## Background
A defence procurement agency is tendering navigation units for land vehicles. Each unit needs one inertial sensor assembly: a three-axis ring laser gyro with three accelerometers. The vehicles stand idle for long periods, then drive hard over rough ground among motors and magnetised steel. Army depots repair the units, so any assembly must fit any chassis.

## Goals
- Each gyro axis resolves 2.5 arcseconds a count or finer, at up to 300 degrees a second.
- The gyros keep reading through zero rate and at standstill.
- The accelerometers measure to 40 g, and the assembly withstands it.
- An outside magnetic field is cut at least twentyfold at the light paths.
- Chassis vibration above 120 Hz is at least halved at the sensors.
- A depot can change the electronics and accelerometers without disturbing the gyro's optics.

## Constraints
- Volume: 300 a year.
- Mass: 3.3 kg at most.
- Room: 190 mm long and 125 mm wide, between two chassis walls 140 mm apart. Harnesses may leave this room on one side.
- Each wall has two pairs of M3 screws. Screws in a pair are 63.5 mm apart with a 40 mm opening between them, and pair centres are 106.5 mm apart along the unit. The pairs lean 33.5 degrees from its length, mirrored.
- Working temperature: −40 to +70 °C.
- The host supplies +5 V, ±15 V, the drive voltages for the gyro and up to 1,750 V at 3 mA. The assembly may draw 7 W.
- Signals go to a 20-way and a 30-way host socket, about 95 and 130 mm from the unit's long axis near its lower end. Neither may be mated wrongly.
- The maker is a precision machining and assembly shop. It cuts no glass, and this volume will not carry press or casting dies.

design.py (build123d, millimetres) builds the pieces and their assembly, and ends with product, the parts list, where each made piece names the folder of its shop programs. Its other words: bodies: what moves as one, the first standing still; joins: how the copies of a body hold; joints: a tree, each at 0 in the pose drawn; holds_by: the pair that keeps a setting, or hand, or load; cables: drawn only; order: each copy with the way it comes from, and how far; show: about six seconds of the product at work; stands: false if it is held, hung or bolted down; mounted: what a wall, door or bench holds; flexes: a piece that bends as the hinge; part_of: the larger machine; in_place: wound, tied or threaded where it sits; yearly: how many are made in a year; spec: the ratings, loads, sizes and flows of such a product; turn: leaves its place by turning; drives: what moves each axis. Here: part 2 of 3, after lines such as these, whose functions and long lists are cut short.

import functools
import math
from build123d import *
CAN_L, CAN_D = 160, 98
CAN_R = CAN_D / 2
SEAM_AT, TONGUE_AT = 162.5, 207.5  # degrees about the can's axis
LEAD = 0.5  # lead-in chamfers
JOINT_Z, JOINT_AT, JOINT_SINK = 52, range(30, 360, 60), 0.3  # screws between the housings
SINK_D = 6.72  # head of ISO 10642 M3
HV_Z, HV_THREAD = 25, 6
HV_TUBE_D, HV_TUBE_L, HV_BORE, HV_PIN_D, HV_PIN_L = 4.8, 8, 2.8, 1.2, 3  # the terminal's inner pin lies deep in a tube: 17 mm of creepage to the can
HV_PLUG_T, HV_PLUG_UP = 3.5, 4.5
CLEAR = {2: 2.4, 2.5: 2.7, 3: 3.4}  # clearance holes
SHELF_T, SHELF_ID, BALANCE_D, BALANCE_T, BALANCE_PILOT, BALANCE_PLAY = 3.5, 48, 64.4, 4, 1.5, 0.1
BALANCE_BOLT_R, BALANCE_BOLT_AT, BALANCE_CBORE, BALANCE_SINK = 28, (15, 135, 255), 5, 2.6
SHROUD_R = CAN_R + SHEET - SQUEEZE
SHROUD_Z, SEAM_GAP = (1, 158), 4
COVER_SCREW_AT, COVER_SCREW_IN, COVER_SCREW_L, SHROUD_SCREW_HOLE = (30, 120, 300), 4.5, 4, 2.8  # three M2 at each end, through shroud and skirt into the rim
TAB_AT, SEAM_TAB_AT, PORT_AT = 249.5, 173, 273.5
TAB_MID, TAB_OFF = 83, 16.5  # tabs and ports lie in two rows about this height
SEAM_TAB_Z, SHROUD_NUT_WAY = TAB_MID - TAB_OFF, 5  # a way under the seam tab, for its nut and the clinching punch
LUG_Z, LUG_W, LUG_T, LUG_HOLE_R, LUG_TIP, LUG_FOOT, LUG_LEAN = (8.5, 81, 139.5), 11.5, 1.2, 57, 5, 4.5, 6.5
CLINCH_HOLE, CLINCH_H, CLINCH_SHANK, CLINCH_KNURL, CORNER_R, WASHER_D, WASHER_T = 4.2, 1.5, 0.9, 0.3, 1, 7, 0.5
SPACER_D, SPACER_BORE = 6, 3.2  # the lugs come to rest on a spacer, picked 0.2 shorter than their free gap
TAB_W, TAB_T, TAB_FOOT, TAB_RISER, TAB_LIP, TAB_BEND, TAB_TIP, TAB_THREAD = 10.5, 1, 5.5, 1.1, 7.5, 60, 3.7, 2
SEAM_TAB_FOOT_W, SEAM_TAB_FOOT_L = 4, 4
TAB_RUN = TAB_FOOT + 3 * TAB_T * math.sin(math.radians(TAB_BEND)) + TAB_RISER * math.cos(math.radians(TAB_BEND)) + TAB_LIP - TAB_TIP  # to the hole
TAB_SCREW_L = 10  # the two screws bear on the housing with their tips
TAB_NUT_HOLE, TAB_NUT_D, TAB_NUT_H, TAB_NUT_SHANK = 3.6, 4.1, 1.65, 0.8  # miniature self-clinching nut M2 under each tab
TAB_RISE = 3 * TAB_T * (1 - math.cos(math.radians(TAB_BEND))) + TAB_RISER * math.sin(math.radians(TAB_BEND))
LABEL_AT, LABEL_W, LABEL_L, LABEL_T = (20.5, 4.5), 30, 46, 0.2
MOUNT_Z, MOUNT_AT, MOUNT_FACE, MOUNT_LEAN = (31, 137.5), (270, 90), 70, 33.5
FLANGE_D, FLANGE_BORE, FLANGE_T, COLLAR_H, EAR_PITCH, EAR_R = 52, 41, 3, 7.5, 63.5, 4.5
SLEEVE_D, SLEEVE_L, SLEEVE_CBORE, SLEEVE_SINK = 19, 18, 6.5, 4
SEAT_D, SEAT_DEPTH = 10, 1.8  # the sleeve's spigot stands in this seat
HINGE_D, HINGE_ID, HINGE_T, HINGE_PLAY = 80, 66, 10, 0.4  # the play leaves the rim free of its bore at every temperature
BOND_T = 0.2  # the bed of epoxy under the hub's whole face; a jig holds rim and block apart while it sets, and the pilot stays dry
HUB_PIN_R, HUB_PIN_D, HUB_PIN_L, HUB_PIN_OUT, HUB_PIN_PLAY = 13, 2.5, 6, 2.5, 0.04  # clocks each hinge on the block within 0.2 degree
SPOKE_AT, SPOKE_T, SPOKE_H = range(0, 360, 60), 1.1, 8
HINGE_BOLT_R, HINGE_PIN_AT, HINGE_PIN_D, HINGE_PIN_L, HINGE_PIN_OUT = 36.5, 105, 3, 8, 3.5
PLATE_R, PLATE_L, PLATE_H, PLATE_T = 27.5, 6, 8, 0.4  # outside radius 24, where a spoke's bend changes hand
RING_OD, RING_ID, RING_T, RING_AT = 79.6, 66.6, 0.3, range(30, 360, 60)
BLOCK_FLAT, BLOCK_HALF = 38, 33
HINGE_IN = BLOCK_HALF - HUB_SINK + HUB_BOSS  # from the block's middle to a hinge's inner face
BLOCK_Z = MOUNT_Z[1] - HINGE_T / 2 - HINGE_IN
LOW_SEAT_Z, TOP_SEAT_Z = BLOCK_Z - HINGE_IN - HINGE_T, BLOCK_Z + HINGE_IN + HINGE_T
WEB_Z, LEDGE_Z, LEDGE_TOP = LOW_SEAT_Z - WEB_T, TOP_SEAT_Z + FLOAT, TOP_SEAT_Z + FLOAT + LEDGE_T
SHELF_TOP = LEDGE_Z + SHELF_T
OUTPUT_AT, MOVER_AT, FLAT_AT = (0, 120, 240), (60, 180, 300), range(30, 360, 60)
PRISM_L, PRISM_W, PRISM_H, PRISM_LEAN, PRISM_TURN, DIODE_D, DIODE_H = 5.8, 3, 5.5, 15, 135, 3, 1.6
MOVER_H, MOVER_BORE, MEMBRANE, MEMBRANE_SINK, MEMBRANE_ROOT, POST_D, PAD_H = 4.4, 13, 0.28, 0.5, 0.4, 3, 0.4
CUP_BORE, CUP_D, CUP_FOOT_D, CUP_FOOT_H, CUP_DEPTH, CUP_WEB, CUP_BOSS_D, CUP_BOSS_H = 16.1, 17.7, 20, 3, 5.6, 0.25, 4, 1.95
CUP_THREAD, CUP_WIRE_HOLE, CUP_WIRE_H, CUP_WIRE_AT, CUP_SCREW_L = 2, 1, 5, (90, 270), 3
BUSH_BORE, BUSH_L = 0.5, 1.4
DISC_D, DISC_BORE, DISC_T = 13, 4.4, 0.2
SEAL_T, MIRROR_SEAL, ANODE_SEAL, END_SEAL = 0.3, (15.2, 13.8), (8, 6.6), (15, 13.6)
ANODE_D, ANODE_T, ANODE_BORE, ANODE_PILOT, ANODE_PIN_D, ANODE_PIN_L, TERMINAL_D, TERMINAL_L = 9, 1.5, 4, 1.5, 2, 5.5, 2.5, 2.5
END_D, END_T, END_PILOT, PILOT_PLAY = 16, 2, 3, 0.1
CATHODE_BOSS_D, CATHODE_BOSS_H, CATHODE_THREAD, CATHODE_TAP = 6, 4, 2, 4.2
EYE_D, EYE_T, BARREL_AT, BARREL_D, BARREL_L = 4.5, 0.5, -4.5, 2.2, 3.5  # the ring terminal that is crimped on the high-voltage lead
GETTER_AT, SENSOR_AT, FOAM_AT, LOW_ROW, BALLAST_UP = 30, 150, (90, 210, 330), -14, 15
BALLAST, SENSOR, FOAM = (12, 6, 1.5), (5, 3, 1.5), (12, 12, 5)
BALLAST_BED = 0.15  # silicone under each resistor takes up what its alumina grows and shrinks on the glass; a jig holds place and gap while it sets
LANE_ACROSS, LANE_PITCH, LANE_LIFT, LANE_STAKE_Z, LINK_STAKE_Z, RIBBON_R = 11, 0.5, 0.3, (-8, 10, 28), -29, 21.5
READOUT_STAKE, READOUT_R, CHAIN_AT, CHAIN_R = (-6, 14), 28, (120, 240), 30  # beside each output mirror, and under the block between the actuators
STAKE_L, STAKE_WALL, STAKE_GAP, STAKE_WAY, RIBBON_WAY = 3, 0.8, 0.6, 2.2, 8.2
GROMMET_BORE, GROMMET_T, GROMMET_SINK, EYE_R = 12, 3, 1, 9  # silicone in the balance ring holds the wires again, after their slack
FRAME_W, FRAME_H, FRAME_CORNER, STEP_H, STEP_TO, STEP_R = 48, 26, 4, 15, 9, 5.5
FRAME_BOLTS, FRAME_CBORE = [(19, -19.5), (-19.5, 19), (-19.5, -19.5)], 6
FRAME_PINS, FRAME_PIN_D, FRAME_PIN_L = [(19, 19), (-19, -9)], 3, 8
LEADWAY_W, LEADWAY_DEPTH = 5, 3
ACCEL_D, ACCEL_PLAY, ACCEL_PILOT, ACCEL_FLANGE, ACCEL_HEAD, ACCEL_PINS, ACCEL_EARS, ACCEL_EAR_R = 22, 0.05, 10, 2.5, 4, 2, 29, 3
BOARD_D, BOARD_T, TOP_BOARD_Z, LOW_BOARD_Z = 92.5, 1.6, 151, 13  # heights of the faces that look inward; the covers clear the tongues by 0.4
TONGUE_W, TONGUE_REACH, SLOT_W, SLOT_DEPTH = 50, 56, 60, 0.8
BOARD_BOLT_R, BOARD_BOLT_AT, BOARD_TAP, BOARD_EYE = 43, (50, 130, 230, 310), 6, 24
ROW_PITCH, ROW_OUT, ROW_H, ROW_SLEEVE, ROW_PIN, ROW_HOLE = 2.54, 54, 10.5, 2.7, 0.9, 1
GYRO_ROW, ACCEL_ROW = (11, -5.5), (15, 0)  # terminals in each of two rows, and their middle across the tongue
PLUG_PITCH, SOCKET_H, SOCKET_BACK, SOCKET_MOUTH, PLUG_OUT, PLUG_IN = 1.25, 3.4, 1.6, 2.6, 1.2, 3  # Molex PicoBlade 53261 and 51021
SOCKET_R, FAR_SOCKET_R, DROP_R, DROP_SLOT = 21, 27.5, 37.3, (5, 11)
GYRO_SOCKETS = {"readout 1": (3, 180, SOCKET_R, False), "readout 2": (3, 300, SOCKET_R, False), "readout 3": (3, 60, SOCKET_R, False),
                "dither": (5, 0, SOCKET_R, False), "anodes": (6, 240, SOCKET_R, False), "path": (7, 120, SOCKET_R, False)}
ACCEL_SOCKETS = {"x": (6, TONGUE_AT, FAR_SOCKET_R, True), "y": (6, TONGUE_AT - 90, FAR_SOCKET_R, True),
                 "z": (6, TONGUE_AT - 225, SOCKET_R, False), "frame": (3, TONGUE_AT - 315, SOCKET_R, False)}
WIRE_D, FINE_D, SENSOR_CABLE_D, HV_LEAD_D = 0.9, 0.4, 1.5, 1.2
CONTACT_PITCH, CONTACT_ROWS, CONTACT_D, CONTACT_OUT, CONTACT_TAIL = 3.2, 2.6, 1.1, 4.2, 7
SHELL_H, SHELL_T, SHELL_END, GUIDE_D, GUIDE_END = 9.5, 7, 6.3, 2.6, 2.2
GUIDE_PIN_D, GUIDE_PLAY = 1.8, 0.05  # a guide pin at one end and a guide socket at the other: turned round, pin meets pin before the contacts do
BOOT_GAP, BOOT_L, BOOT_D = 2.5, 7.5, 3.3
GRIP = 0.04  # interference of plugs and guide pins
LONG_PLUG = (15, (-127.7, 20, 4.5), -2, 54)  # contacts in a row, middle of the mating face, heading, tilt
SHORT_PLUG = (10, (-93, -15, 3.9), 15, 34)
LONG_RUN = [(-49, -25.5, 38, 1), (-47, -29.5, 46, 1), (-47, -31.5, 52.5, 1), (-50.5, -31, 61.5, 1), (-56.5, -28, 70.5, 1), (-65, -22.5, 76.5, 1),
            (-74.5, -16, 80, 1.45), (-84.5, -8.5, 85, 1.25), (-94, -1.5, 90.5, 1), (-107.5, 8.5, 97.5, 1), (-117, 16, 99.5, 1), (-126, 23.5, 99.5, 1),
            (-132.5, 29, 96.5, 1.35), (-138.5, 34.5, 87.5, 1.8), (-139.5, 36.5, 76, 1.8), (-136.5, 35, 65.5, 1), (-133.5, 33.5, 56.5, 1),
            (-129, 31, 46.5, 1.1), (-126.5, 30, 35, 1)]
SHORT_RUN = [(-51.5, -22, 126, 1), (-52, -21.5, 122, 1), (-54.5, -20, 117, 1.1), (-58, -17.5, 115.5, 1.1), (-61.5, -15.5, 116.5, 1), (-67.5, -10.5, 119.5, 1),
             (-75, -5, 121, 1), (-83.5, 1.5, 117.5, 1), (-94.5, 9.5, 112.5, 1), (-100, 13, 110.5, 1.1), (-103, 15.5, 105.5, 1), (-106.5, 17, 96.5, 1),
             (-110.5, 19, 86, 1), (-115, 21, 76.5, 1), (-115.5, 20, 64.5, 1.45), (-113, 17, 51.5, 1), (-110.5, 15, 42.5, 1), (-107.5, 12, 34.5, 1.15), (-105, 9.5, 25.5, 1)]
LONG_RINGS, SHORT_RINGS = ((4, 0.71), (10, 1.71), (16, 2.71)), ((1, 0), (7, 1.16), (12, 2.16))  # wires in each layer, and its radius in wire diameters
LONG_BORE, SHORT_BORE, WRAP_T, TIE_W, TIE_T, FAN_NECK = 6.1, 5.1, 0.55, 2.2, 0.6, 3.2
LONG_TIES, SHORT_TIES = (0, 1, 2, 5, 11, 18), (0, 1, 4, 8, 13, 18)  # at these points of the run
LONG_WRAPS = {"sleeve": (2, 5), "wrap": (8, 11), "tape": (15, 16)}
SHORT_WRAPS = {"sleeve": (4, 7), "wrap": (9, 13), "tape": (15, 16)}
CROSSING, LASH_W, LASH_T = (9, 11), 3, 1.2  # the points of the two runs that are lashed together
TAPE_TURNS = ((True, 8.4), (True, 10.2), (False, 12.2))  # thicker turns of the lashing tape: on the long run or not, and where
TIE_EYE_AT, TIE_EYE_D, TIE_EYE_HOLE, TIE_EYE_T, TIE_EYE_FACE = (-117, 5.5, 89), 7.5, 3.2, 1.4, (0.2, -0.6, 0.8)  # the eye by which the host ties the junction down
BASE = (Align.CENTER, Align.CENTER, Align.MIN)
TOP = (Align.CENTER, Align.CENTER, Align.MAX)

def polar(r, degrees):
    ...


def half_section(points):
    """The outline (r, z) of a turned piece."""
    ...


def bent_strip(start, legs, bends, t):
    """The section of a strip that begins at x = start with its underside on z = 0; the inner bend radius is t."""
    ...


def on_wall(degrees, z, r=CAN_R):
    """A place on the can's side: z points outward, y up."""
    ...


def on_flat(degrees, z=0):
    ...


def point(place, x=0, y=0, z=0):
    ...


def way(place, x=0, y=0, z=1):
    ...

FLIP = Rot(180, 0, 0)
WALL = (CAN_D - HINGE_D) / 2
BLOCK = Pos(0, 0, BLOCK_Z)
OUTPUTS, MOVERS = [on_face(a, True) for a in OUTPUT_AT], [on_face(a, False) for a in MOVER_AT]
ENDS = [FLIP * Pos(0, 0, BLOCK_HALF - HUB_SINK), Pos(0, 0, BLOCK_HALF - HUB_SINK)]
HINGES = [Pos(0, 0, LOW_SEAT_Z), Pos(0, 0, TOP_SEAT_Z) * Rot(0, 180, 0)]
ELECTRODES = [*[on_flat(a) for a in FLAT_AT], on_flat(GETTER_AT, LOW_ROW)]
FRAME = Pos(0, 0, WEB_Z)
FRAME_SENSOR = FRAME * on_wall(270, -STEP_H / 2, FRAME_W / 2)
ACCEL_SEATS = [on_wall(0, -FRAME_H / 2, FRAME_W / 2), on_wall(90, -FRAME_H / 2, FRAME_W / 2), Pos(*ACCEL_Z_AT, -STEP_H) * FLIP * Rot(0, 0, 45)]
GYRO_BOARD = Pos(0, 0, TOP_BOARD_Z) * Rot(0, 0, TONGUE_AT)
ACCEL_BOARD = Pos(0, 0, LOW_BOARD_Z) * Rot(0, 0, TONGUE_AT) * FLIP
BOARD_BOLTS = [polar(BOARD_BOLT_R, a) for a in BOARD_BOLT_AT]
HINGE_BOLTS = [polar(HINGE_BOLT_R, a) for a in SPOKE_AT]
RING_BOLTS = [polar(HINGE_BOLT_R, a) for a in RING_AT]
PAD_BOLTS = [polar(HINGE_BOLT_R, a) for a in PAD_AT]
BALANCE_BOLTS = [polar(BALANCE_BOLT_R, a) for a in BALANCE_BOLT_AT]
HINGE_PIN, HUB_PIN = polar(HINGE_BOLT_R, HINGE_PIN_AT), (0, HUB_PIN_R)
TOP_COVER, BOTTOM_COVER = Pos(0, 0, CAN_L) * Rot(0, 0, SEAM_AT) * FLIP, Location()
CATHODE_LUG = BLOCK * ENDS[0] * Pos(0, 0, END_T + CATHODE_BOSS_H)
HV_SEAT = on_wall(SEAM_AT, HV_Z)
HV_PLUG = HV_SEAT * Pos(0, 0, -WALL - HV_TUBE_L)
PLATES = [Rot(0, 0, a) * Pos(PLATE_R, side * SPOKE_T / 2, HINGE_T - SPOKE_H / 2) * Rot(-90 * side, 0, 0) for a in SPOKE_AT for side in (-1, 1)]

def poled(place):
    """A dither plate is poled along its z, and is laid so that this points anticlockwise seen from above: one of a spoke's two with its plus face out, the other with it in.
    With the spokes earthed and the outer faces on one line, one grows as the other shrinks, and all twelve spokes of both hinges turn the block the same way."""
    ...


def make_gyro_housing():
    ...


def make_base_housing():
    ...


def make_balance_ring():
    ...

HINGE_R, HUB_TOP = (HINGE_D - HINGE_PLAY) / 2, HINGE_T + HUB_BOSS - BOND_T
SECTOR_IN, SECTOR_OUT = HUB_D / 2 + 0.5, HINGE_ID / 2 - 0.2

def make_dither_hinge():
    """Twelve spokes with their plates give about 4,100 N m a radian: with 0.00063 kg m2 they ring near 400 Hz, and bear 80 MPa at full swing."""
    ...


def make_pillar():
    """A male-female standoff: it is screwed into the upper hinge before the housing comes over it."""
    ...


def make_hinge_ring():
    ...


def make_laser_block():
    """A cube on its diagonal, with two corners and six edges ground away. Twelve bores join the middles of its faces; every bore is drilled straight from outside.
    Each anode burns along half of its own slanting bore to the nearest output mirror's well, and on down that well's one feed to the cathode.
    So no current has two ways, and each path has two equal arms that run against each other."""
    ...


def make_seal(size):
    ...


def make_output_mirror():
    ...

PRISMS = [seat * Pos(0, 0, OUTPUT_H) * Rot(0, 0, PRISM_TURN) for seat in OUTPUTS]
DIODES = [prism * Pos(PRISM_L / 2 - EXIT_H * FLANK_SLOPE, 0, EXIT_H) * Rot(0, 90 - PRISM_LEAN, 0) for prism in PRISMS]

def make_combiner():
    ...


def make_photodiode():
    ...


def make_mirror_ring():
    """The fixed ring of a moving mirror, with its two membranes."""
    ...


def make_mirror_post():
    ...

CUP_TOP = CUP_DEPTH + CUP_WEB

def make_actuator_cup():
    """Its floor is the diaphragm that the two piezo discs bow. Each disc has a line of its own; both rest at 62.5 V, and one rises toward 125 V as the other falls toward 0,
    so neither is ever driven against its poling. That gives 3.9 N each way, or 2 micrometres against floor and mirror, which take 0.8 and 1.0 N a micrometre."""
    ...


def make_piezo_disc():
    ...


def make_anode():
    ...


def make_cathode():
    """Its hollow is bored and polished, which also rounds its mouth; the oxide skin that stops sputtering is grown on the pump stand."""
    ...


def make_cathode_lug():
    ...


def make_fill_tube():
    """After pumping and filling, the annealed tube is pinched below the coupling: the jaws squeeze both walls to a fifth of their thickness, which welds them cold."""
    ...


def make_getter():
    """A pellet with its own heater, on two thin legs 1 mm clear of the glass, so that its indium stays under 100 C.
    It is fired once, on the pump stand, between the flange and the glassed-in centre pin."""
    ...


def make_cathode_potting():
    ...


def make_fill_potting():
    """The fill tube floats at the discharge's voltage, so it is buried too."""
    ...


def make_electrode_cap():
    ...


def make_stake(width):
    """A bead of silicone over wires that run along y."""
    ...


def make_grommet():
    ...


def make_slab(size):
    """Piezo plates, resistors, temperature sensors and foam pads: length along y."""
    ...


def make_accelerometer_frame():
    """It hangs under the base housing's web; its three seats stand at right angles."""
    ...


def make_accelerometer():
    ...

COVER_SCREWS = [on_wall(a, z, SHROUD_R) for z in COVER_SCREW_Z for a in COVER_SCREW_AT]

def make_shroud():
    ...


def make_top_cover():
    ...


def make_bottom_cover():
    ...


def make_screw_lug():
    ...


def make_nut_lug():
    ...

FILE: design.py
def make_tab(foot=TAB_W):
    """A joggled tab with its foot on z = 0 and the hole for its nut over the origin."""
    with BuildPart() as tab:
        extrude(bent_strip(-TAB_RUN, (TAB_FOOT, TAB_RISER, TAB_LIP), (TAB_BEND, -TAB_BEND), TAB_T), TAB_W / 2, both=True)
        if foot < TAB_W:
            with Locations((-TAB_RUN, -TAB_W / 2)):
                Box(SEAM_TAB_FOOT_L, TAB_W - foot, TAB_T, align=Align.MIN, mode=Mode.SUBTRACT)
        Hole(TAB_NUT_HOLE / 2)
    return tab.part


def make_seam_tab():
    return make_tab(SEAM_TAB_FOOT_W)


def make_label():
    with BuildPart() as label:
        with BuildSketch():
            RectangleRounded(LABEL_W, LABEL_L, CORNER_R)
        extrude(amount=LABEL_T)
    return label.part


def make_hv_terminal():
    """A feedthrough with a sunk contact at each end."""
    inner = [(0, -WALL - HV_PIN_L), (HV_PIN_D / 2, -WALL - HV_PIN_L), (HV_PIN_D / 2, -WALL), (HV_BORE / 2, -WALL), (HV_BORE / 2, -WALL - HV_TUBE_L),
             (HV_TUBE_D / 2, -WALL - HV_TUBE_L), (HV_TUBE_D / 2, -WALL), (HV_THREAD / 2, -WALL)]
    with BuildPart() as terminal:
        revolve(half_section([*inner, (HV_THREAD / 2, 0), (3.4, 0), (3.4, 1), (5.25, 1), (5.25, 3), (4.2, 7.5), (3.6, 8.2), (1.8, 8.2), (1.8, 4), (0, 4)]), Axis.Z)
    return terminal.part


def make_hv_plug():
    """The angled end of the cathode's lead: its nose fills the terminal's tube."""
    with BuildPart() as plug:
        with BuildSketch():
            Circle(HV_TUBE_D / 2)
            Rectangle(HV_BORE, HV_PLUG_UP, align=(Align.CENTER, Align.MIN))
        extrude(amount=-HV_PLUG_T)
        Cylinder((HV_BORE + GRIP) / 2, HV_TUBE_L, align=BASE)
        chamfer(plug.edges().sort_by(Axis.Z)[-1], 0.3)
        with Locations((0, 0, HV_TUBE_L)):
            Hole(HV_PIN_D / 2, HV_PIN_L + LEAD)
    return plug.part


# ================================================================ isolator: its face lies on z = 0
def make_isolator_flange():
    with BuildPart() as flange:
        with BuildSketch():
            Circle(FLANGE_D / 2)
            with GridLocations(0, EAR_PITCH, 1, 2):
                Circle(EAR_R)
            make_hull()
        extrude(amount=-FLANGE_T)
        chamfer(flange.edges().group_by(Axis.Z)[-1], 0.4)
        with Locations((0, 0, -FLANGE_T)):
            Cylinder(FLANGE_D / 2, COLLAR_H - FLANGE_T, align=TOP)
        Hole(FLANGE_BORE / 2)
        with GridLocations(0, EAR_PITCH, 1, 2):  # tapped M3 for the host's chassis
            CounterSinkHole(3 / 2, 2.1, None, 90)
    return flange.part


def make_isolator_rubber():
    outer, inner = FLANGE_BORE / 2, SLEEVE_D / 2
    with BuildPart() as rubber:
        with BuildSketch(Plane.XZ):
            with BuildLine():
                Polyline((FLANGE_D / 2 - 0.4, -COLLAR_H), (outer, -COLLAR_H), (outer, 0), (outer - 0.4, 0))
                dish = ThreePointArc((outer - 0.4, 0), (19.5, -3.5), (17.8, -6.2))
                trough = TangentArc(dish @ 1, (14.4, -5.6), tangent=dish % 1)
                dome = TangentArc(trough @ 1, (inner + 0.8, -0.3), tangent=trough % 1)
                Polyline(dome @ 1, (inner, -0.3), (inner, 1 - SLEEVE_L), (inner + 1.5, 1 - SLEEVE_L))
                back = ThreePointArc((inner + 1.5, 1 - SLEEVE_L), (17, -14.6), (23.2, -12.4))
                TangentArc(back @ 1, (FLANGE_D / 2 - 0.4, -COLLAR_H), tangent=back % 1)
            make_face()
        revolve(axis=Axis.Z)
    return rubber.part


def make_isolator_sleeve():
    with BuildPart() as sleeve:
        Cylinder(SLEEVE_D / 2, SLEEVE_L, align=TOP)
        Cylinder((SEAT_D - 0.04) / 2, MOUNT_FACE - CAN_R + SEAT_DEPTH, align=TOP)
        CounterBoreHole(CLEAR[3] / 2, SLEEVE_CBORE / 2, SLEEVE_SINK)
        circles = sleeve.edges().filter_by(GeomType.CIRCLE).group_by(Axis.Z)
        chamfer([circles[0].sort_by(SortBy.RADIUS)[-1], circles[-1].sort_by(SortBy.RADIUS)[0]], 0.3)
    return sleeve.part


# ================================================================ boards: the tongue points along x, the parts stand on the outer face
def row_spots(row):
    """Terminals in the order of their numbers: odd ones in the outer row."""
    count, middle = row
    return [(ROW_OUT - k % 2 * ROW_PITCH, middle + (k // 2 - (count - 1) / 2) * ROW_PITCH) for k in range(2 * count)]


def socket_place(ways, degrees, r, outward):
    """On a board; the mouth looks toward the socket's -y."""
    return Pos(*polar(r, degrees), BOARD_T) * Rot(0, 0, degrees + (90 if outward else -90))


def board_outline(sockets):
    with BuildSketch() as outline:
        Circle(BOARD_D / 2)
        Rectangle(TONGUE_REACH, TONGUE_W, align=(Align.MIN, Align.CENTER))
        fillet(outline.vertices().filter_by(lambda v: v.X > 0 and abs(v.Y) > 1), CORNER_R)
        Circle(BOARD_EYE / 2, mode=Mode.SUBTRACT)  # ways for the sensors' leads
        for _, degrees, _, outward in sockets.values():
            if outward:
                with Locations(Rot(0, 0, degrees) * Pos(DROP_R, 0)):
                    RectangleRounded(*DROP_SLOT, CORNER_R, mode=Mode.SUBTRACT)
    return outline.sketch


def make_board(sockets, row):
    with BuildPart() as board:
        extrude(board_outline(sockets), BOARD_T)
        with Locations(*BOARD_BOLTS):
            Hole(CLEAR[2.5] / 2)
        with Locations(*row_spots(row)):
            Hole(ROW_HOLE / 2)
    return board.part


def make_gyro_board():
    return make_board(GYRO_SOCKETS, GYRO_ROW)


def make_accelerometer_board():
    return make_board(ACCEL_SOCKETS, ACCEL_ROW)


def make_terminals(row):
    """Solder terminals in amber sleeves, on a board's inner face."""
    with BuildPart() as terminals:
        with BuildSketch():
            with Locations(*row_spots(row)):
                Circle(ROW_SLEEVE / 2)
        extrude(amount=-ROW_H)
        with Locations(*row_spots(row)):
            Cylinder(ROW_PIN / 2, BOARD_T + 0.3, align=BASE)
            with Locations((0, 0, -ROW_H)):
                Cylinder(WIRE_D / 2 + 0.2, 2, align=BASE, mode=Mode.SUBTRACT)
    return terminals.part


def plug_body(ways, play=0):
    """The section of a plug, with its two keys."""
    width = (ways + 0.4) * PLUG_PITCH + play
    with BuildSketch(Plane.XZ.offset(SOCKET_MOUTH - PLUG_IN)) as section:
        with Locations((0, SOCKET_H / 2)):
            Rectangle(width, 2 + play)
            with Locations((0, -0.5)):
                Rectangle(width + 0.6, 0.6 + play)
    return section.sketch


def make_socket(ways):
    with BuildPart() as socket:
        with Locations((0, SOCKET_BACK)):
            Box((ways - 1) * PLUG_PITCH + 3, SOCKET_BACK + SOCKET_MOUTH, SOCKET_H, align=(Align.CENTER, Align.MAX, Align.MIN))
        extrude(plug_body(ways, -GRIP), PLUG_IN, mode=Mode.SUBTRACT)
    return socket.part


def make_plug(ways):
    with BuildPart() as plug:
        extrude(plug_body(ways), PLUG_IN + PLUG_OUT)
    return plug.part


# ================================================================ harness connectors: the mating face lies on z = 0, the wires leave along z
def connector_place(plug):
    _, at, heading, tilt = plug
    return Pos(*at) * Rot(0, 0, heading) * Rot(tilt - 90, 0, 0)


def contact_spots(count):
    """Two staggered rows."""
    return [((k / 2 - (2 * count - 1) / 4) * CONTACT_PITCH, CONTACT_ROWS * (0.5 - k % 2)) for k in range(2 * count)]


def guide_spots(count):
    return [(side * ((count - 1) * CONTACT_PITCH / 2 + SHELL_END - GUIDE_END), 0) for side in (-1, 1)]


def make_connector_shell(count):
    with BuildPart() as shell:
        Box((count - 1) * CONTACT_PITCH + 2 * SHELL_END, SHELL_T, SHELL_H, align=BASE)
        chamfer(shell.edges(), 0.4)
        with Locations(*contact_spots(count)):
            Hole(CONTACT_D / 2)
        with Locations(*guide_spots(count)):
            Hole((GUIDE_D - GRIP) / 2)
    return shell.part


def make_contact():
    """A gold pin with its solder cup."""
    pin, cup, tail = CONTACT_D / 2, CONTACT_D / 2 + 0.25, SHELL_H + CONTACT_TAIL
    with BuildPart() as contact:
        revolve(half_section([(0, -CONTACT_OUT), (pin / 2, -CONTACT_OUT), (pin, 0.6 - CONTACT_OUT), (pin, SHELL_H), (cup, SHELL_H), (cup, tail), (0, tail)]), Axis.Z)
    return contact.part


GUIDE_SHANK = [(GUIDE_D / 2, SHELL_H), (GUIDE_D / 2 + 0.3, SHELL_H), (GUIDE_D / 2 + 0.3, SHELL_H + 4), (0, SHELL_H + 4)]


def make_guide_pin():
    r, tip = GUIDE_PIN_D / 2, -CONTACT_OUT - 0.6
    with BuildPart() as guide:
        revolve(half_section([(0, tip), (r / 2, tip), (r, tip + r), (r, 0), (GUIDE_D / 2, 0), *GUIDE_SHANK]), Axis.Z)
    return guide.part


def make_guide_socket():
    r = (GUIDE_PIN_D + GUIDE_PLAY) / 2
    with BuildPart() as guide:
        revolve(half_section([(0, 1), (r, 1), (r, 0.2 - CONTACT_OUT), (r + 0.2, -CONTACT_OUT), (GUIDE_D / 2, -CONTACT_OUT), *GUIDE_SHANK]), Axis.Z)
    return guide.part


def make_boots(count):
    """Amber sleeves shrunk over the solder cups."""
    with BuildPart() as boots:
        with BuildSketch(Plane.XY.offset(SHELL_H + BOOT_GAP)):
            with Locations(*contact_spots(count)):
                Circle(BOOT_D / 2)
            with Locations(*contact_spots(count)):
                Circle(CONTACT_D / 2 + 0.25, mode=Mode.SUBTRACT)
        extrude(amount=BOOT_L)
    return boots.part


# ================================================================ harness bundles
@functools.cache
def middle_line(long):
    """A bundle's middle line, and how far along it each of its points lies."""
    points = [Vector(p[:3]) for p in (LONG_RUN if long else SHORT_RUN)]
    line = Edge.make_spline(points)
    return line, [0, *[line.param_at_point(p) for p in points[1:-1]], 1]


def station(long, k):
    """A place on a bundle, at or between the points of its run."""
    line, marks = middle_line(long)
    u = marks[int(k)] + k % 1 * (marks[math.ceil(k)] - marks[int(k)])
    return Location(Plane(line @ u, z_dir=line % u))


def make_tie(bore, thick=TIE_T, width=TIE_W):
    with BuildPart() as tie:
        Cylinder(bore / 2 + thick, width)
        fillet(tie.edges().filter_by(GeomType.CIRCLE), thick / 2)
        Hole(bore / 2)
    return tie.part


def make_wrap(long, kind):
    """Sleeving or tape along a bundle; all but the short tapes end before a tie."""
    line, marks = middle_line(long)
    first, last = (LONG_WRAPS if long else SHORT_WRAPS)[kind]
    bore, spare = LONG_BORE if long else SHORT_BORE, (TIE_W / 2 + 1.1) / line.length * (kind != "tape")
    run = line.trim(marks[first] + spare, marks[last] - spare)
    with BuildPart() as wrap:
        with BuildSketch(Plane(run @ 0, z_dir=run % 0)):
            Circle(bore / 2 + WRAP_T)
            Circle(bore / 2, mode=Mode.SUBTRACT)
        sweep(path=run)
    return wrap.part


def make_junction_wrap():
    """Black tape along both bundles, and crosswise round them where they meet."""
    a, b = station(True, CROSSING[0]), station(False, CROSSING[1])
    across, thick = b.position - a.position, LONG_BORE + 2 * WRAP_T + 2 * LASH_T
    with BuildPart() as junction:
        for sign in (1, -1):
            with BuildSketch(Plane(a.position + across / 2, x_dir=across, z_dir=across.cross(way(a) + way(b) * sign))):
                Ellipse((across.length + thick) / 2 + 0.2 * sign, thick * 0.66)
            extrude(amount=LASH_W / 2, both=True)
        reach = a.position - Vector(TIE_EYE_AT)  # the nylon eye is taped in, and drawn as one with the tape
        with BuildSketch(Plane(TIE_EYE_AT, x_dir=reach, z_dir=reach.cross(Vector(TIE_EYE_FACE).cross(reach)))):
            Circle(TIE_EYE_D / 2)
            Rectangle(reach.length, TIE_EYE_D, align=(Align.MIN, Align.CENTER))
            Circle(TIE_EYE_HOLE / 2, mode=Mode.SUBTRACT)
        extrude(amount=TIE_EYE_T / 2, both=True)
        for place, bore in ((a, LONG_BORE), (b, SHORT_BORE)):
            with Locations(place):
                Cylinder(bore / 2 + WRAP_T / 2, 4 * thick, mode=Mode.SUBTRACT)
        for long, along in TAPE_TURNS:
            with Locations(station(long, along)):
                add(make_tie((LONG_BORE if long else SHORT_BORE) + WRAP_T, 2 * TIE_T, 2 * TIE_W))
        add([make_wrap(True, "wrap"), make_wrap(False, "wrap")])
    return junction.part


def rounded(corners, d):
    """Points and directions along a wire whose corners are bent to a little over three diameters."""
    corners = [Vector(c) for c in corners]
    marks = [(corners[0], (corners[1] - corners[0]).normalized())]
    for a, b, c in zip(corners, corners[1:], corners[2:]):
        into, out = (b - a).normalized(), (c - b).normalized()
        back = max(3.1 * d * math.tan(math.radians(into.get_angle(out)) / 2), d / 2)
        marks += [(b - into * back, into), (b + out * back, out)]
    return [*marks, (corners[-1], marks[-1][1])]


def bundle(long):
    """Each wire of a harness, from its terminal on the board to its contact."""
    run, rings, plug = (LONG_RUN, LONG_RINGS, LONG_PLUG) if long else (SHORT_RUN, SHORT_RINGS, SHORT_PLUG)
    board, spots = (ACCEL_BOARD, row_spots(ACCEL_ROW)[::-1]) if long else (GYRO_BOARD, row_spots(GYRO_ROW)[2:])
    line, marks = middle_line(long)
    connector = connector_place(plug)
    stops = [(a + (b - a) * f, p[3] + (q[3] - p[3]) * f) for a, b, p, q in zip(marks, marks[1:], run, run[1:]) for f in (0, 0.5)] + [(1, 1)]
    side, frames = Vector(*polar(1, TONGUE_AT + 90)), []
    for u, _ in stops:
        along = line % u
        side = (side - along * side.dot(along)).normalized()
        frames.append(Plane(line @ u, x_dir=side, z_dir=along))
    contacts = contact_spots(plug[0])[:: 1 if side.dot(way(connector, 1, 0, 0)) > 0 else -1]
    lays = sorted(polar(r * WIRE_D, 360 * (k + 0.25) / n) for n, r in rings for k in range(n))
    wires = []
    for lay, spot, contact in zip(lays, spots, contacts):
        along = [[frame.from_local_coords((lay[0] * loose, lay[1] * loose, 0)), frame.z_dir] for frame, (_, loose) in zip(frames, stops)]
        sleeve_end = SHELL_H + BOOT_GAP + BOOT_L
        first = rounded([*[point(board, *spot, -ROW_H + depth) for depth in (2, -1.7)], along[0][0] - along[0][1] * FAN_NECK, along[0][0]], WIRE_D)
        last = rounded([along[-1][0], along[-1][0] + along[-1][1] * FAN_NECK, *[point(connector, *contact, z) for z in (sleeve_end + 1.7, SHELL_H + CONTACT_TAIL)]], WIRE_D)
        through = [["can" if k < len(first) + 5 else "host", *mark] for k, mark in enumerate(first + along[1:-1] + last)]
        wires.append({"d": WIRE_D, "finish": "#f0e8dc plastic", "through": through})
    return wires


# ================================================================ wires inside the can
def wire(d, colour, *runs):
    """Each run is a body and the corners that it carries."""
    bodies = [body for body, corners in runs for _ in corners]
    marks = rounded([corner for _, corners in runs for corner in corners], d)
    return {"d": d, "finish": f"{colour} plastic", "through": [[bodies[(k + 1) // 2], *mark] for k, mark in enumerate(marks)]}


def lane_side(flat):
    """A flat's lane lies toward the nearer moving mirror, where the flat reaches the block's top."""
    return 1 if flat + 30 in MOVER_AT else -1


def on_lane(flat, slot, z, lift=LANE_LIFT):
    return point(BLOCK * on_flat(flat, z), lane_side(flat) * LANE_ACROSS + slot * LANE_PITCH, 0, lift)


def on_top(degrees, r, across=0):
    return point(BLOCK * Rot(0, 0, degrees), r, across, BLOCK_HALF + LANE_LIFT)


def over_the_edge(flat, slot):
    return [on_lane(flat, slot, LANE_STAKE_Z[-1] + STAKE_L / 2 + LANE_PITCH), on_lane(flat, slot, BLOCK_HALF + 3 * LANE_LIFT, 3 * LANE_LIFT)]


def into_plug(place, ways, pin):
    """From a board's eye into one way of a plug."""
    return [point(place, (pin - (ways - 1) / 2) * PLUG_PITCH, y, SOCKET_H / 2) for y in (EYE_R - SOCKET_R, -SOCKET_MOUTH - PLUG_OUT)]


def up_to_board(foot, socket, pin):
    """Up through a sector of the upper hinge, in under the shelf, and through the grommet; this stretch hangs slack."""
    spec = GYRO_SOCKETS[socket]
    eye, plug = into_plug(GYRO_BOARD * socket_place(*spec), spec[0], pin)
    return [(foot.X, foot.Y, WIRE_LEVEL), (eye.X, eye.Y, WIRE_LEVEL), eye, plug]


def to_gyro_board(colour, corners, flat, slot, ring, socket, pin):
    """A fine wire that comes up a flat's lane, and goes round the block's top on one of the rings of its ribbon."""
    ways, degrees, _, _ = GYRO_SOCKETS[socket]
    start, sector = flat + 15 * lane_side(flat), (TONGUE_AT + degrees) // 60 * 60 + 30
    turn, r = int((sector - start + 180) % 360 - 180), RIBBON_R + ring * LANE_PITCH
    round_top = [on_top(start + a, r / math.cos(math.radians(15))) for a in range(0, turn, 30 if turn > 0 else -30)]
    foot = on_top(sector, r, ((ways - 1) / 2 - pin) * LANE_PITCH)
    return wire(FINE_D, colour, ("block", [*corners, *over_the_edge(flat, slot), *round_top, foot]), ("can", up_to_board(foot, socket, pin)))

WIRE_LEVEL, LANE_START = (TOP_SEAT_Z - HINGE_T + SPOKE_H + LEDGE_Z) / 2, LOW_ROW + 1
LINK_FLAT, LINK_PLATE = 270, 9
WIRE_STAKES = [*[on_flat(a, z) * Pos(lane_side(a) * LANE_ACROSS, 0) for a in FLAT_AT for z in LANE_STAKE_Z],
               on_flat(LINK_FLAT, LINK_STAKE_Z) * Pos(-LANE_ACROSS, 0), *[seat * Pos(*READOUT_STAKE) for seat in OUTPUTS],
               *[Rot(0, 0, a) * Pos(CHAIN_R, 0, -BLOCK_HALF) * FLIP for a in CHAIN_AT]]
RIBBON_STAKES = [Rot(0, 0, a) * Pos(RIBBON_R, 0, BLOCK_HALF) for a in SPOKE_AT]


def readout_wires():
    """Three sets of three: both halves of a split photodiode and its common."""
    wires = []
    for k, (seat, diode) in enumerate(zip(OUTPUTS, DIODES)):
        for pin in range(3):
            aside, (x, y) = (pin - 1) * LANE_PITCH, READOUT_STAKE
            foot = on_top(OUTPUT_AT[k] + 30, READOUT_R, -aside)
            corners = [*[point(BLOCK * diode, 0, -2 * aside, DIODE_H + h) for h in (0, 2)], *[point(BLOCK * seat, x + aside, y + run, LANE_LIFT) for run in (-STAKE_L, STAKE_L)],
                       point(BLOCK * seat, x - 5, y + 2 * STAKE_L + aside, 3 * LANE_LIFT), foot]
            wires.append(wire(FINE_D, "white", ("block", corners), ("can", up_to_board(foot, f"readout {k + 1}", pin))))
    return wires


def anode_wires():
    """Ribbon of six: each anode returns through its ballast resistor."""
    wires, tip, mid = [], ANODE_T + TERMINAL_L - 1, BALLAST_BED + BALLAST[2] / 2
    low, high = BALLAST_UP - BALLAST[0] / 2, BALLAST_UP + BALLAST[0] / 2
    for pin, a in enumerate(FLAT_AT):
        flat, slot = BLOCK * on_flat(a), -lane_side(a)
        wires.append(wire(FINE_D, "red", ("block", [point(flat, 0, y, h) for y, h in ((TERMINAL_D / 2, tip), (low - 3.2, tip), (low - 1.2, mid), (low, mid))])))
        wires.append(to_gyro_board("red", [point(flat, 0, high, mid), point(flat, 0, high + 2, mid), on_lane(a, slot, high + 3.5)], a, slot, pin - 7, "anodes", pin))
    return wires


def path_wires():
    """Ribbon of seven: the face of each disc, and one common that joins their wrapped electrodes."""
    wires, cups, tab_r, clear, out = [], [BLOCK * seat for seat in MOVERS], DISC_D / 2 - 1, CUP_TOP + 2.7, CUP_D / 2 + 2.5

    def off_disc(cup, x, y):
        return [point(cup, x, y, z) for z in (CUP_TOP + DISC_T, clear)]

    def through_wall(cup, side):
        return [point(cup, 0, side * r, z) for r, z in ((tab_r, CUP_DEPTH - DISC_T), (tab_r + 1.5, CUP_WIRE_H), (out, CUP_WIRE_H))]

    for k, (cup, a) in enumerate(zip(cups, MOVER_AT)):
        for n, corners in enumerate(([*off_disc(cup, 0, tab_r), point(cup, 0, out, clear)], through_wall(cup, 1))):
            wires.append(to_gyro_board("blue", [*corners, on_lane(a + 30, n - 1, LANE_START)], a + 30, n - 1, 2 * k + n - 1, "path", 2 * k + n))
        wires.append(wire(FINE_D, "black", ("block", [*through_wall(cup, -1), point(cup, 0, -out, clear), *off_disc(cup, 0, -tab_r)[::-1]])))
    for left, right, a in zip(cups, cups[1:], CHAIN_AT):
        staked = [point(BLOCK * Rot(0, 0, a), CHAIN_R, run, -BLOCK_HALF - LANE_LIFT) for run in (-STAKE_L, STAKE_L)]
        wires.append(wire(FINE_D, "black", ("block", [*off_disc(left, 2, 0.5 - tab_r), point(left, tab_r, out - 3, clear), *staked,
                                                      point(right, tab_r, 3 - out, clear), *off_disc(right, 1, 0.1 - tab_r)[::-1]])))
    a = MOVER_AT[0] - 30
    return [*wires, to_gyro_board("black", [*off_disc(cups[0], -1, 0.1 - tab_r), point(cups[0], -1, -out, clear), on_lane(a, 0, LANE_START)], a, 0, 5, "path", 6)]


def dither_wires():
    """Ribbon of five: drive, pickoff, the hinges' common, and the block's temperature. Each plate is joined on the side toward the rim, which stands still.
    Its other electrode lies on the spoke in silver epoxy, and returns by the hinge and the black wire on its rim."""
    def off_plate(hinge, k, up, stand):
        return [point(hinge * PLATES[k], PLATE_L / 4, up, z) for z in (PLATE_T, stand)]

    def off_rim(hinge, degrees):
        return [point(hinge, *polar(r, degrees), HINGE_T - SPOKE_H / 2) for r in (SECTOR_OUT, SECTOR_OUT - 3)]

    wires = []
    for pin, (colour, corners) in enumerate((("orange", off_plate(HINGES[1], 0, 1.5, 4)), ("yellow", off_plate(HINGES[1], 11, 1.5, 4)), ("black", off_rim(HINGES[1], 330)))):
        wires.append(wire(FINE_D, colour, ("can", [*corners, *up_to_board(corners[-1], "dither", pin)])))
    for n in (0, 1):
        z = LOW_ROW + 1 - 2 * n
        wires.append(to_gyro_board("green", [point(BLOCK * on_flat(SENSOR_AT, z), SENSOR[1] / 2, 0, SENSOR[2] / 2), on_lane(SENSOR_AT, n, z)], SENSOR_AT, n, 6 + n, "dither", 3 + n))
    # One line joins the outer faces of the drive plates, over each spoke and across each sector; the upper hinge's last plate is the pickoff.
    for hinge, links in zip(HINGES, (11, 10)):
        for k in range(links):
            ends = [off_plate(hinge, k + n, k % 2 * (1.5 - 3 * n), 2.2) for n in (0, 1)]
            loop = [end[1] + way(hinge, z=-SPOKE_H / 2 - 1) for end in ends] if k % 2 == 0 else []
            wires.append(wire(FINE_D, "orange", ("can", [*ends[0], *loop, *ends[1][::-1]])))
    # Drive and common go from hinge to hinge over the block.
    for slot, colour, ends in ((0, "orange", [off_plate(hinge, LINK_PLATE, -2, 4) for hinge in HINGES]), (1, "black", [off_rim(hinge, LINK_FLAT) for hinge in HINGES])):
        gaps = [(end[1].X, end[1].Y, BLOCK_Z + side * (BLOCK_HALF + HINGE_IN) / 2) for end, side in zip(ends, (-1, 1))]
        rise = [point(BLOCK * on_flat(LINK_FLAT, z), slot * LANE_PITCH - LANE_ACROSS, 0, lift)
                for z, lift in ((-BLOCK_HALF - 3 * LANE_LIFT, 3 * LANE_LIFT), (LINK_STAKE_Z - 2, LANE_LIFT), (LINK_STAKE_Z + STAKE_L, LANE_LIFT))]
        wires.append(wire(FINE_D, colour, ("can", [*ends[0], gaps[0]]), ("block", [*rise, on_lane(LINK_FLAT, slot, LANE_START), *over_the_edge(LINK_FLAT, slot)]),
                          ("can", [gaps[1], *ends[1][::-1]])))
    return wires


def base_wires():
    """The accelerometers' cables, the frame's temperature and the high voltage."""
    wires = []
    for name, seat in zip("xyz", ACCEL_SEATS):
        end = point(ACCEL_BOARD * socket_place(*ACCEL_SOCKETS[name]), 0, -SOCKET_MOUTH - PLUG_OUT, SOCKET_H / 2)
        start = point(FRAME * seat, z=ACCEL_FLANGE + ACCEL_HEAD + ACCEL_PINS)
        drop = [] if name == "z" else [point(FRAME * seat, z=DROP_R - FRAME_W / 2)]
        last = (drop or [start])[0]
        wires.append(wire(SENSOR_CABLE_D, "white", ("can", [start, *drop, (last.X, last.Y, end.Z), end])))
    for pin in (0, 2):
        start = point(FRAME_SENSOR, pin - 1, -SENSOR[0] / 2, SENSOR[2] / 2)
        eye, plug = into_plug(ACCEL_BOARD * socket_place(*ACCEL_SOCKETS["frame"]), 3, pin)
        wires.append(wire(FINE_D, "green", ("can", [start, *[(p.X, p.Y, LOW_BOARD_Z + 1.7) for p in (start, eye)], eye, plug])))
    # High voltage, from its plug through the frame's groove and the lower hub to the cathode's ring terminal.
    groove = WEB_Z - LEADWAY_DEPTH / 2
    out_of_plug = [point(HV_PLUG, 0, HV_PLUG_UP + run, -HV_PLUG_T / 2) for run in (0, 5)]
    return [*wires, wire(HV_LEAD_D, "white", ("can", [*out_of_plug, (-FRAME_W / 2 - 6, 0, groove), (BARREL_AT, 0, groove)]),
                         ("block", [point(CATHODE_LUG, BARREL_AT, 0, EYE_T)]))]


# ================================================================ standard parts
def make_cap_screw(d, length):
    head, key = {2: (3.8, 1.5), 2.5: (4.5, 2), 3: (5.5, 2.5)}[d]
    with BuildPart() as screw:
        Cylinder(head / 2, d, align=BASE)
        Cylinder(d / 2, length, align=TOP)
        chamfer([screw.edges().sort_by(Axis.Z)[0], screw.edges().sort_by(Axis.Z)[-1]], d / 10)
        with BuildSketch(Plane.XY.offset(d)):
            RegularPolygon(key / 2, 6, major_radius=False)
        extrude(amount=-0.55 * d, mode=Mode.SUBTRACT)
    return screw.part


def make_sunk_screw(length):
    with BuildPart() as screw:
        revolve(half_section([(0, 0), (SINK_D / 2, 0), (1.5, 1.5 - SINK_D / 2), (1.5, 0.3 - length), (1.2, -length), (0, -length)]), Axis.Z)
        with BuildSketch():
            RegularPolygon(1, 6, major_radius=False)
        extrude(amount=-1.3, mode=Mode.SUBTRACT)
    return screw.part


def make_set_screw():
    with BuildPart() as screw:
        Cylinder(CUP_THREAD / 2, CUP_SCREW_L, align=TOP)
        chamfer(screw.edges().sort_by(Axis.Z)[0], 0.24)
        with BuildSketch():
            RegularPolygon(0.45, 6, major_radius=False)
        extrude(amount=-0.8, mode=Mode.SUBTRACT)
    return screw.part


def make_dowel(d, length):
    with BuildPart() as dowel:
        Cylinder(d / 2, length, align=BASE)
        chamfer(dowel.edges().filter_by(GeomType.CIRCLE), d / 10)
    return dowel.part


def make_ring(outer, inner, height):
    """Washers, spacers and bushes."""
    with BuildPart() as ring:
        Cylinder(outer / 2, height, align=BASE)
        Hole(inner / 2)
    return ring.part


def make_clinch_nut(thread=3, body=6.3, height=CLINCH_H, hole=CLINCH_HOLE, shank=CLINCH_SHANK):
    with BuildPart() as nut:
        Cylinder(body / 2, height, align=BASE)
        Cylinder(hole / 2, shank, align=TOP)
        Cylinder((hole + CLINCH_KNURL) / 2, shank / 2, align=TOP)  # the ring that bites into the sheet, drawn smooth
        Hole(thread / 2)
    return nut.part


def make_button_screw(length):
    with BuildPart() as screw:
        with BuildSketch(Plane.XZ):
            with BuildLine():
                Polyline((1.15, 1.65), (0, 1.65), (0, -length), (1.15, -length), (1.5, 0.35 - length), (1.5, 0), (2.85, 0), (2.85, 0.25))
                RadiusArc((2.85, 0.25), (1.15, 1.65), -3.7)
            make_face()
        revolve(axis=Axis.Z)
        with BuildSketch(Plane.XY.offset(1.65)):
            RegularPolygon(1, 6, major_radius=False)
        extrude(amount=-1.05, mode=Mode.SUBTRACT)
    return screw.part


def make_pan_screw(length):
    with BuildPart() as screw:  # M2; its cross recess is drawn as two slots
        with BuildSketch(Plane.XZ):
            with BuildLine():
                Polyline((1.2, 1.6), (0, 1.6), (0, -length), (0.75, -length), (1, 0.25 - length), (1, 0), (2, 0), (2, 0.7))
                RadiusArc((2, 0.7), (1.2, 1.6), -2)
            make_face()
        revolve(axis=Axis.Z)
        with BuildSketch(Plane.XY.offset(1.6)):
            Rectangle(1.9, 0.4)
            Rectangle(0.4, 1.9)
        extrude(amount=-0.9, mode=Mode.SUBTRACT)
    return screw.part


# ================================================================ places
MOUNTS = [on_wall(a, z, MOUNT_FACE) * Rot(0, 0, lean) for a in MOUNT_AT for z, lean in zip(MOUNT_Z, (-MOUNT_LEAN, MOUNT_LEAN))]
NUT_LUGS, SCREW_LUGS = ([on_wall(SEAM_AT, z, LUG_HOLE_R) * Rot(0, 0, turn) * Pos(SEAM_GAP / 2, 0, 0) * Rot(0, 90, 0) for z in LUG_Z] for turn in (0, 180))
TABS = [on_wall(a, TAB_MID + s * TAB_OFF, SHROUD_R) * Rot(0, 0, -90 * s) for a, s in ((TAB_AT, 1), (TAB_AT, -1), (SEAM_TAB_AT, 1))]
SEAM_TAB = on_wall(SEAM_TAB_AT, SEAM_TAB_Z, SHROUD_R) * Rot(0, 0, 90)
TAB_SCREWS = [on_wall(SEAM_TAB_AT, TAB_MID + s * TAB_OFF, CAN_R + TAB_SCREW_L) for s in (1, -1)]
SOCKETS = [(spec[0], board * socket_place(*spec)) for board, sockets in ((GYRO_BOARD, GYRO_SOCKETS), (ACCEL_BOARD, ACCEL_SOCKETS)) for spec in sockets.values()]
CONNECTORS = [connector_place(LONG_PLUG), connector_place(SHORT_PLUG)]

if __name__ == "__main__":
    hinge, plate, hinge_dowel, frame_dowel = make_dither_hinge(), make_slab((PLATE_H, PLATE_L, PLATE_T)), make_dowel(HINGE_PIN_D, HINGE_PIN_L), make_dowel(FRAME_PIN_D, FRAME_PIN_L)
    mirror_seal, anode_seal, end_seal = make_seal(MIRROR_SEAL), make_seal(ANODE_SEAL), make_seal(END_SEAL)
    output_mirror, combiner, photodiode = make_output_mirror(), make_combiner(), make_photodiode()
    mirror_ring, mirror_post, cup, disc, set_screw = make_mirror_ring(), make_mirror_post(), make_actuator_cup(), make_piezo_disc(), make_set_screw()
    anode, ballast, sensor, foam, accelerometer = make_anode(), make_slab(BALLAST), make_slab(SENSOR), make_slab(FOAM), make_accelerometer()
    flange, rubber, sleeve = make_isolator_flange(), make_isolator_rubber(), make_isolator_sleeve()
    nut_lug, screw_lug, tab, clinch_nut = make_nut_lug(), make_screw_lug(), make_tab(), make_clinch_nut()
    m2x10, m25x6, m25x8, m3x10, m3x12, m3x20, m3x25 = (make_cap_screw(*size) for size in ((2, TAB_SCREW_L), (2.5, 6), (2.5, 8), (3, 10), (3, 12), (3, 20), (3, 25)))
    sunk_screw, contact, long_tie, short_tie = make_sunk_screw(8), make_contact(), make_tie(LONG_BORE), make_tie(SHORT_BORE)
    guide_pin, guide_socket, hub_pin, cover_screw = make_guide_pin(), make_guide_socket(), make_dowel(HUB_PIN_D, HUB_PIN_L), make_pan_screw(COVER_SCREW_L)
    electrode_cap, wire_stake, ribbon_stake = make_electrode_cap(), make_stake(STAKE_WAY), make_stake(RIBBON_WAY)
    washer, spacer, bush = make_ring(WASHER_D, SPACER_BORE, WASHER_T), make_ring(SPACER_D, SPACER_BORE, SEAM_GAP), make_ring(CUP_WIRE_HOLE - PILOT_PLAY, BUSH_BORE, BUSH_L)
    pillar, button_4, button_5 = make_pillar(), make_button_screw(4), make_button_screw(5)
    tab_nut = make_clinch_nut(TAB_THREAD, TAB_NUT_D, TAB_NUT_H, TAB_NUT_HOLE, TAB_NUT_SHANK)
    socket, plug = ({ways: make(ways) for ways in (3, 5, 6, 7)} for make in (make_socket, make_plug))
    assembly = Compound(children=[
        Location() * make_base_housing(),  # Base housing-1
        Location() * make_gyro_housing(),  # Gyro housing-1
        *[on_wall(a, JOINT_Z, CAN_R - JOINT_SINK) * sunk_screw for a in JOINT_AT],  # Housing screw
        *[place * hinge for place in HINGES],  # Dither hinge
        *[poled(place * spoke) * plate for place in HINGES for spoke in PLATES],  # Dither piezo plate
        *[place * Pos(*HUB_PIN, HUB_TOP + BOND_T + HUB_PIN_OUT - HUB_PIN_L) * hub_pin for place in HINGES],  # Hub pin
        HINGES[0] * Pos(*HINGE_PIN, -HINGE_PIN_OUT) * hinge_dowel,  # Hinge dowel-1
        *[Pos(*p, WEB_Z) * FLIP * m3x12 for p in PAD_BOLTS],  # Hinge screw
        *[Pos(*p, TOP_SEAT_Z) * pillar for p in HINGE_BOLTS],  # Hinge pillar
        Pos(0, 0, LEDGE_TOP) * make_hinge_ring(),  # Hinge ring-1
        *[Pos(*p, LEDGE_TOP + RING_T) * button_4 for p in HINGE_BOLTS],  # Pillar screw
        *[Pos(*p, LEDGE_TOP + RING_T) * button_5 for p in RING_BOLTS],  # Ring screw
        Pos(0, 0, SHELF_TOP) * make_balance_ring(),  # Balance ring-1
        *[Pos(*p, SHELF_TOP + BALANCE_T - BALANCE_SINK) * m25x6 for p in BALANCE_BOLTS],  # Balance screw
        GYRO_BOARD * Pos(0, 0, -GROMMET_SINK) * make_grommet(),  # Wire grommet-1
        BLOCK * make_laser_block(),  # Laser block-1
        *[BLOCK * seat * mirror_seal for seat in OUTPUTS + MOVERS],  # Mirror seal
        *[BLOCK * seat * anode_seal for seat in ELECTRODES],  # Anode seal
        *[BLOCK * seat * end_seal for seat in ENDS],  # End seal
        *[BLOCK * seat * output_mirror for seat in OUTPUTS],  # Output mirror
        *[BLOCK * place * combiner for place in PRISMS],  # Combiner prism
        *[BLOCK * place * photodiode for place in DIODES],  # Photodiode
        *[BLOCK * seat * mirror_ring for seat in MOVERS],  # Path mirror ring
        *[BLOCK * seat * mirror_post for seat in MOVERS],  # Path mirror post
        *[BLOCK * seat * cup for seat in MOVERS],  # Actuator cup
        *[BLOCK * seat * Pos(0, 0, z) * disc for seat in MOVERS for z in (CUP_DEPTH - DISC_T, CUP_TOP)],  # Piezo disc
        *[BLOCK * seat * Pos(0, 0, MOVER_H + PAD_H + CUP_SCREW_L) * set_screw for seat in MOVERS],  # Centre screw
        *[BLOCK * seat * on_wall(a, CUP_WIRE_H, CUP_BORE / 2 - 0.1) * bush for seat in MOVERS for a in CUP_WIRE_AT],  # Lead bush
        *[BLOCK * on_flat(a) * anode for a in FLAT_AT],  # Anode
        *[BLOCK * on_flat(a, BALLAST_UP) * Pos(0, 0, BALLAST_BED) * ballast for a in FLAT_AT],  # Ballast resistor
        BLOCK * ENDS[0] * make_cathode(),  # Cathode-1
        CATHODE_LUG * make_cathode_lug(),  # Cathode lug-1
        CATHODE_LUG * Pos(0, 0, EYE_T) * make_cap_screw(CATHODE_THREAD, 4),  # Cathode screw-1
        BLOCK * ENDS[1] * make_fill_tube(),  # Fill tube-1
        BLOCK * ELECTRODES[-1] * make_getter(),  # Getter-1
        BLOCK * ENDS[0] * make_cathode_potting(),  # Cathode potting-1
        BLOCK * ENDS[1] * make_fill_potting(),  # Fill tube potting-1
        *[BLOCK * seat * electrode_cap for seat in ELECTRODES],  # Electrode cap
        *[BLOCK * place * wire_stake for place in WIRE_STAKES],  # Wire stake
        *[BLOCK * place * ribbon_stake for place in RIBBON_STAKES],  # Ribbon stake
        *[BLOCK * on_flat(a, LOW_ROW) * foam for a in FOAM_AT],  # Foam pad
        *[place * sensor for place in (BLOCK * on_flat(SENSOR_AT, LOW_ROW), FRAME_SENSOR)],  # Temperature sensor
        FRAME * make_accelerometer_frame(),  # Accelerometer frame-1
        *[FRAME * Pos(*p, -FRAME_PIN_L / 2) * frame_dowel for p in FRAME_PINS],  # Frame dowel
        *[FRAME * Pos(*p, -STEP_H) * FLIP * m3x20 for p in FRAME_BOLTS],  # Frame screw
        *[FRAME * seat * accelerometer for seat in ACCEL_SEATS],  # Accelerometer
        *[FRAME * seat * Pos(s * ACCEL_EARS / 2, 0, ACCEL_FLANGE) * m25x8 for seat in ACCEL_SEATS for s in (-1, 1)],  # Accelerometer screw
        GYRO_BOARD * make_gyro_board(),  # Gyro board-1
        ACCEL_BOARD * make_accelerometer_board(),  # Accelerometer board-1
        GYRO_BOARD * make_terminals(GYRO_ROW),  # Gyro terminals-1
        ACCEL_BOARD * make_terminals(ACCEL_ROW),  # Accelerometer terminals-1
        *[board * Pos(*p, BOARD_T) * m25x6 for board in (GYRO_BOARD, ACCEL_BOARD) for p in BOARD_BOLTS],  # Board screw
        *[place * socket[3] for ways, place in SOCKETS if ways == 3],  # Socket 3P
        *[place * socket[5] for ways, place in SOCKETS if ways == 5],  # Socket 5P
        *[place * socket[6] for ways, place in SOCKETS if ways == 6],  # Socket 6P
        *[place * socket[7] for ways, place in SOCKETS if ways == 7],  # Socket 7P
        *[place * plug[3] for ways, place in SOCKETS if ways == 3],  # Plug 3P
        *[place * plug[5] for ways, place in SOCKETS if ways == 5],  # Plug 5P
        *[place * plug[6] for ways, place in SOCKETS if ways == 6],  # Plug 6P
        *[place * plug[7] for ways, place in SOCKETS if ways == 7],  # Plug 7P
        Location() * make_shroud(),  # Shroud-1
        TOP_COVER * make_top_cover(),  # Top cover-1
        BOTTOM_COVER * make_bottom_cover(),  # Bottom cover-1
        *[place * cover_screw for place in COVER_SCREWS],  # Cover screw
        Pos(*LABEL_AT, CAN_L) * make_label(),  # Label-1
        *[place * nut_lug for place in NUT_LUGS],  # Nut lug
        *[place * screw_lug for place in SCREW_LUGS],  # Screw lug
        *[place * Pos(0, 0, LUG_T) * clinch_nut for place in NUT_LUGS],  # Clinch nut
        *[place * Pos(0, 0, -SEAM_GAP) * spacer for place in SCREW_LUGS],  # Seam spacer
        *[place * Pos(0, 0, LUG_T) * washer for place in SCREW_LUGS],  # Seam washer
        *[place * Pos(0, 0, LUG_T + WASHER_T) * m3x10 for place in SCREW_LUGS],  # Seam screw
        *[place * tab for place in TABS],  # Tab
        SEAM_TAB * make_seam_tab(),  # Seam tab-1
        *[place * Pos(0, 0, TAB_RISE) * FLIP * tab_nut for place in (*TABS, SEAM_TAB)],  # Tab nut
        *[place * m2x10 for place in TAB_SCREWS],  # Tab screw
        HV_SEAT * make_hv_terminal(),  # High voltage terminal-1
        HV_PLUG * make_hv_plug(),  # High voltage plug-1
        *[place * flange for place in MOUNTS],  # Isolator flange
        *[place * rubber for place in MOUNTS],  # Isolator rubber
        *[place * sleeve for place in MOUNTS],  # Isolator sleeve
        *[place * Pos(0, 0, -SLEEVE_SINK) * m3x25 for place in MOUNTS],  # Isolator screw
        CONNECTORS[0] * make_connector_shell(LONG_PLUG[0]),  # Long connector-1
        CONNECTORS[1] * make_connector_shell(SHORT_PLUG[0]),  # Short connector-1
        *[CONNECTORS[0] * Pos(*p) * contact for p in contact_spots(LONG_PLUG[0])],  # Long connector contact
        *[CONNECTORS[1] * Pos(*p) * contact for p in contact_spots(SHORT_PLUG[0])],  # Short connector contact
        CONNECTORS[0] * Pos(*guide_spots(LONG_PLUG[0])[0]) * guide_pin,  # Long connector guide-1
        CONNECTORS[1] * Pos(*guide_spots(SHORT_PLUG[0])[0]) * guide_pin,  # Short connector guide-1
        CONNECTORS[0] * Pos(*guide_spots(LONG_PLUG[0])[1]) * guide_socket,  # Long connector guide socket-1
        CONNECTORS[1] * Pos(*guide_spots(SHORT_PLUG[0])[1]) * guide_socket,  # Short connector guide socket-1
        CONNECTORS[0] * make_boots(LONG_PLUG[0]),  # Long connector sleeves-1
        CONNECTORS[1] * make_boots(SHORT_PLUG[0]),  # Short connector sleeves-1
        *[station(True, k) * long_tie for k in LONG_TIES],  # Long harness tie
        *[station(False, k) * short_tie for k in SHORT_TIES],  # Short harness tie
        Location() * make_wrap(True, "sleeve"),  # Long harness sleeve-1
        Location() * make_wrap(True, "tape"),  # Long harness tape-1
        Location() * make_wrap(False, "sleeve"),  # Short harness sleeve-1
        Location() * make_wrap(False, "tape"),  # Short harness tape-1
        Location() * make_junction_wrap(),  # Junction wrap-1
    ])


# ================================================================ product
def copies(piece, last, first=1):
    return [f"{piece}-{k}" for k in range(first, last + 1)]


def made(folder, material, finish, **more):
    return {"folder": folder, "material": material, "finish": finish, **more}


def bought(name, material, finish, grams, **more):
    return {"bought": name, "material": material, "finish": finish, "grams": grams, **more}


def put(names, direction, travel=20):
    return {"put": names if isinstance(names, list) else [names], "from": direction, "travel": travel}


def each(names, places, travel=20, z=1):
    """One step a copy, along the z of its place."""
    return [put(name, way(place, z=z), travel) for name, place in zip(names, places)]


def poured(names):
    return {"put": names, "in_place": "poured"}


UP, DOWN = [0, 0, 1], [0, 0, -1]
TAN, SHIELD, AMBER, BLACK = "#b8955a anodised", "stainless steel", "#d29a1c plastic", "black plastic"
INVAR, MU_METAL = "nickel alloy Invar", "nickel alloy mu-metal"  # Invar 36, and 80% nickel-iron
ISOLATOR = "two-ear silicone vibration isolator, 0.75 kg"
PATH_MIRROR = "plane membrane mirror in glass-ceramic, 16 mm, etched, 1 N a micrometre"
SILICONE = "neutral-cure silicone potting compound, 20 kV a mm"
LONG_CONNECTOR, SHORT_CONNECTOR = (f"two-row {2 * p[0]}-pin connector, polarised by a guide pin and a guide socket, 3 A" for p in (LONG_PLUG, SHORT_PLUG))
GUIDES = {side: [f"{side} connector guide-1", f"{side} connector guide socket-1"] for side in ("Long", "Short")}
HUB_POTTING, STAKES = ["Cathode potting-1", "Fill tube potting-1"], [*copies("Wire stake", len(WIRE_STAKES)), *copies("Ribbon stake", len(RIBBON_STAKES))]
WAYS = [ways for ways, _ in SOCKETS]
SOCKET_NAMES, PLUG_NAMES = ([f"{kind} {w}P-{WAYS[:k + 1].count(w)}" for k, w in enumerate(WAYS)] for kind in ("Socket", "Plug"))
ON_GYRO_BOARD, TAB_NAMES = len(GYRO_SOCKETS), [*copies("Tab", 3), "Seam tab-1"]
PATH_JOINTS = [f"path length control mirror {k}" for k in (1, 2, 3)]
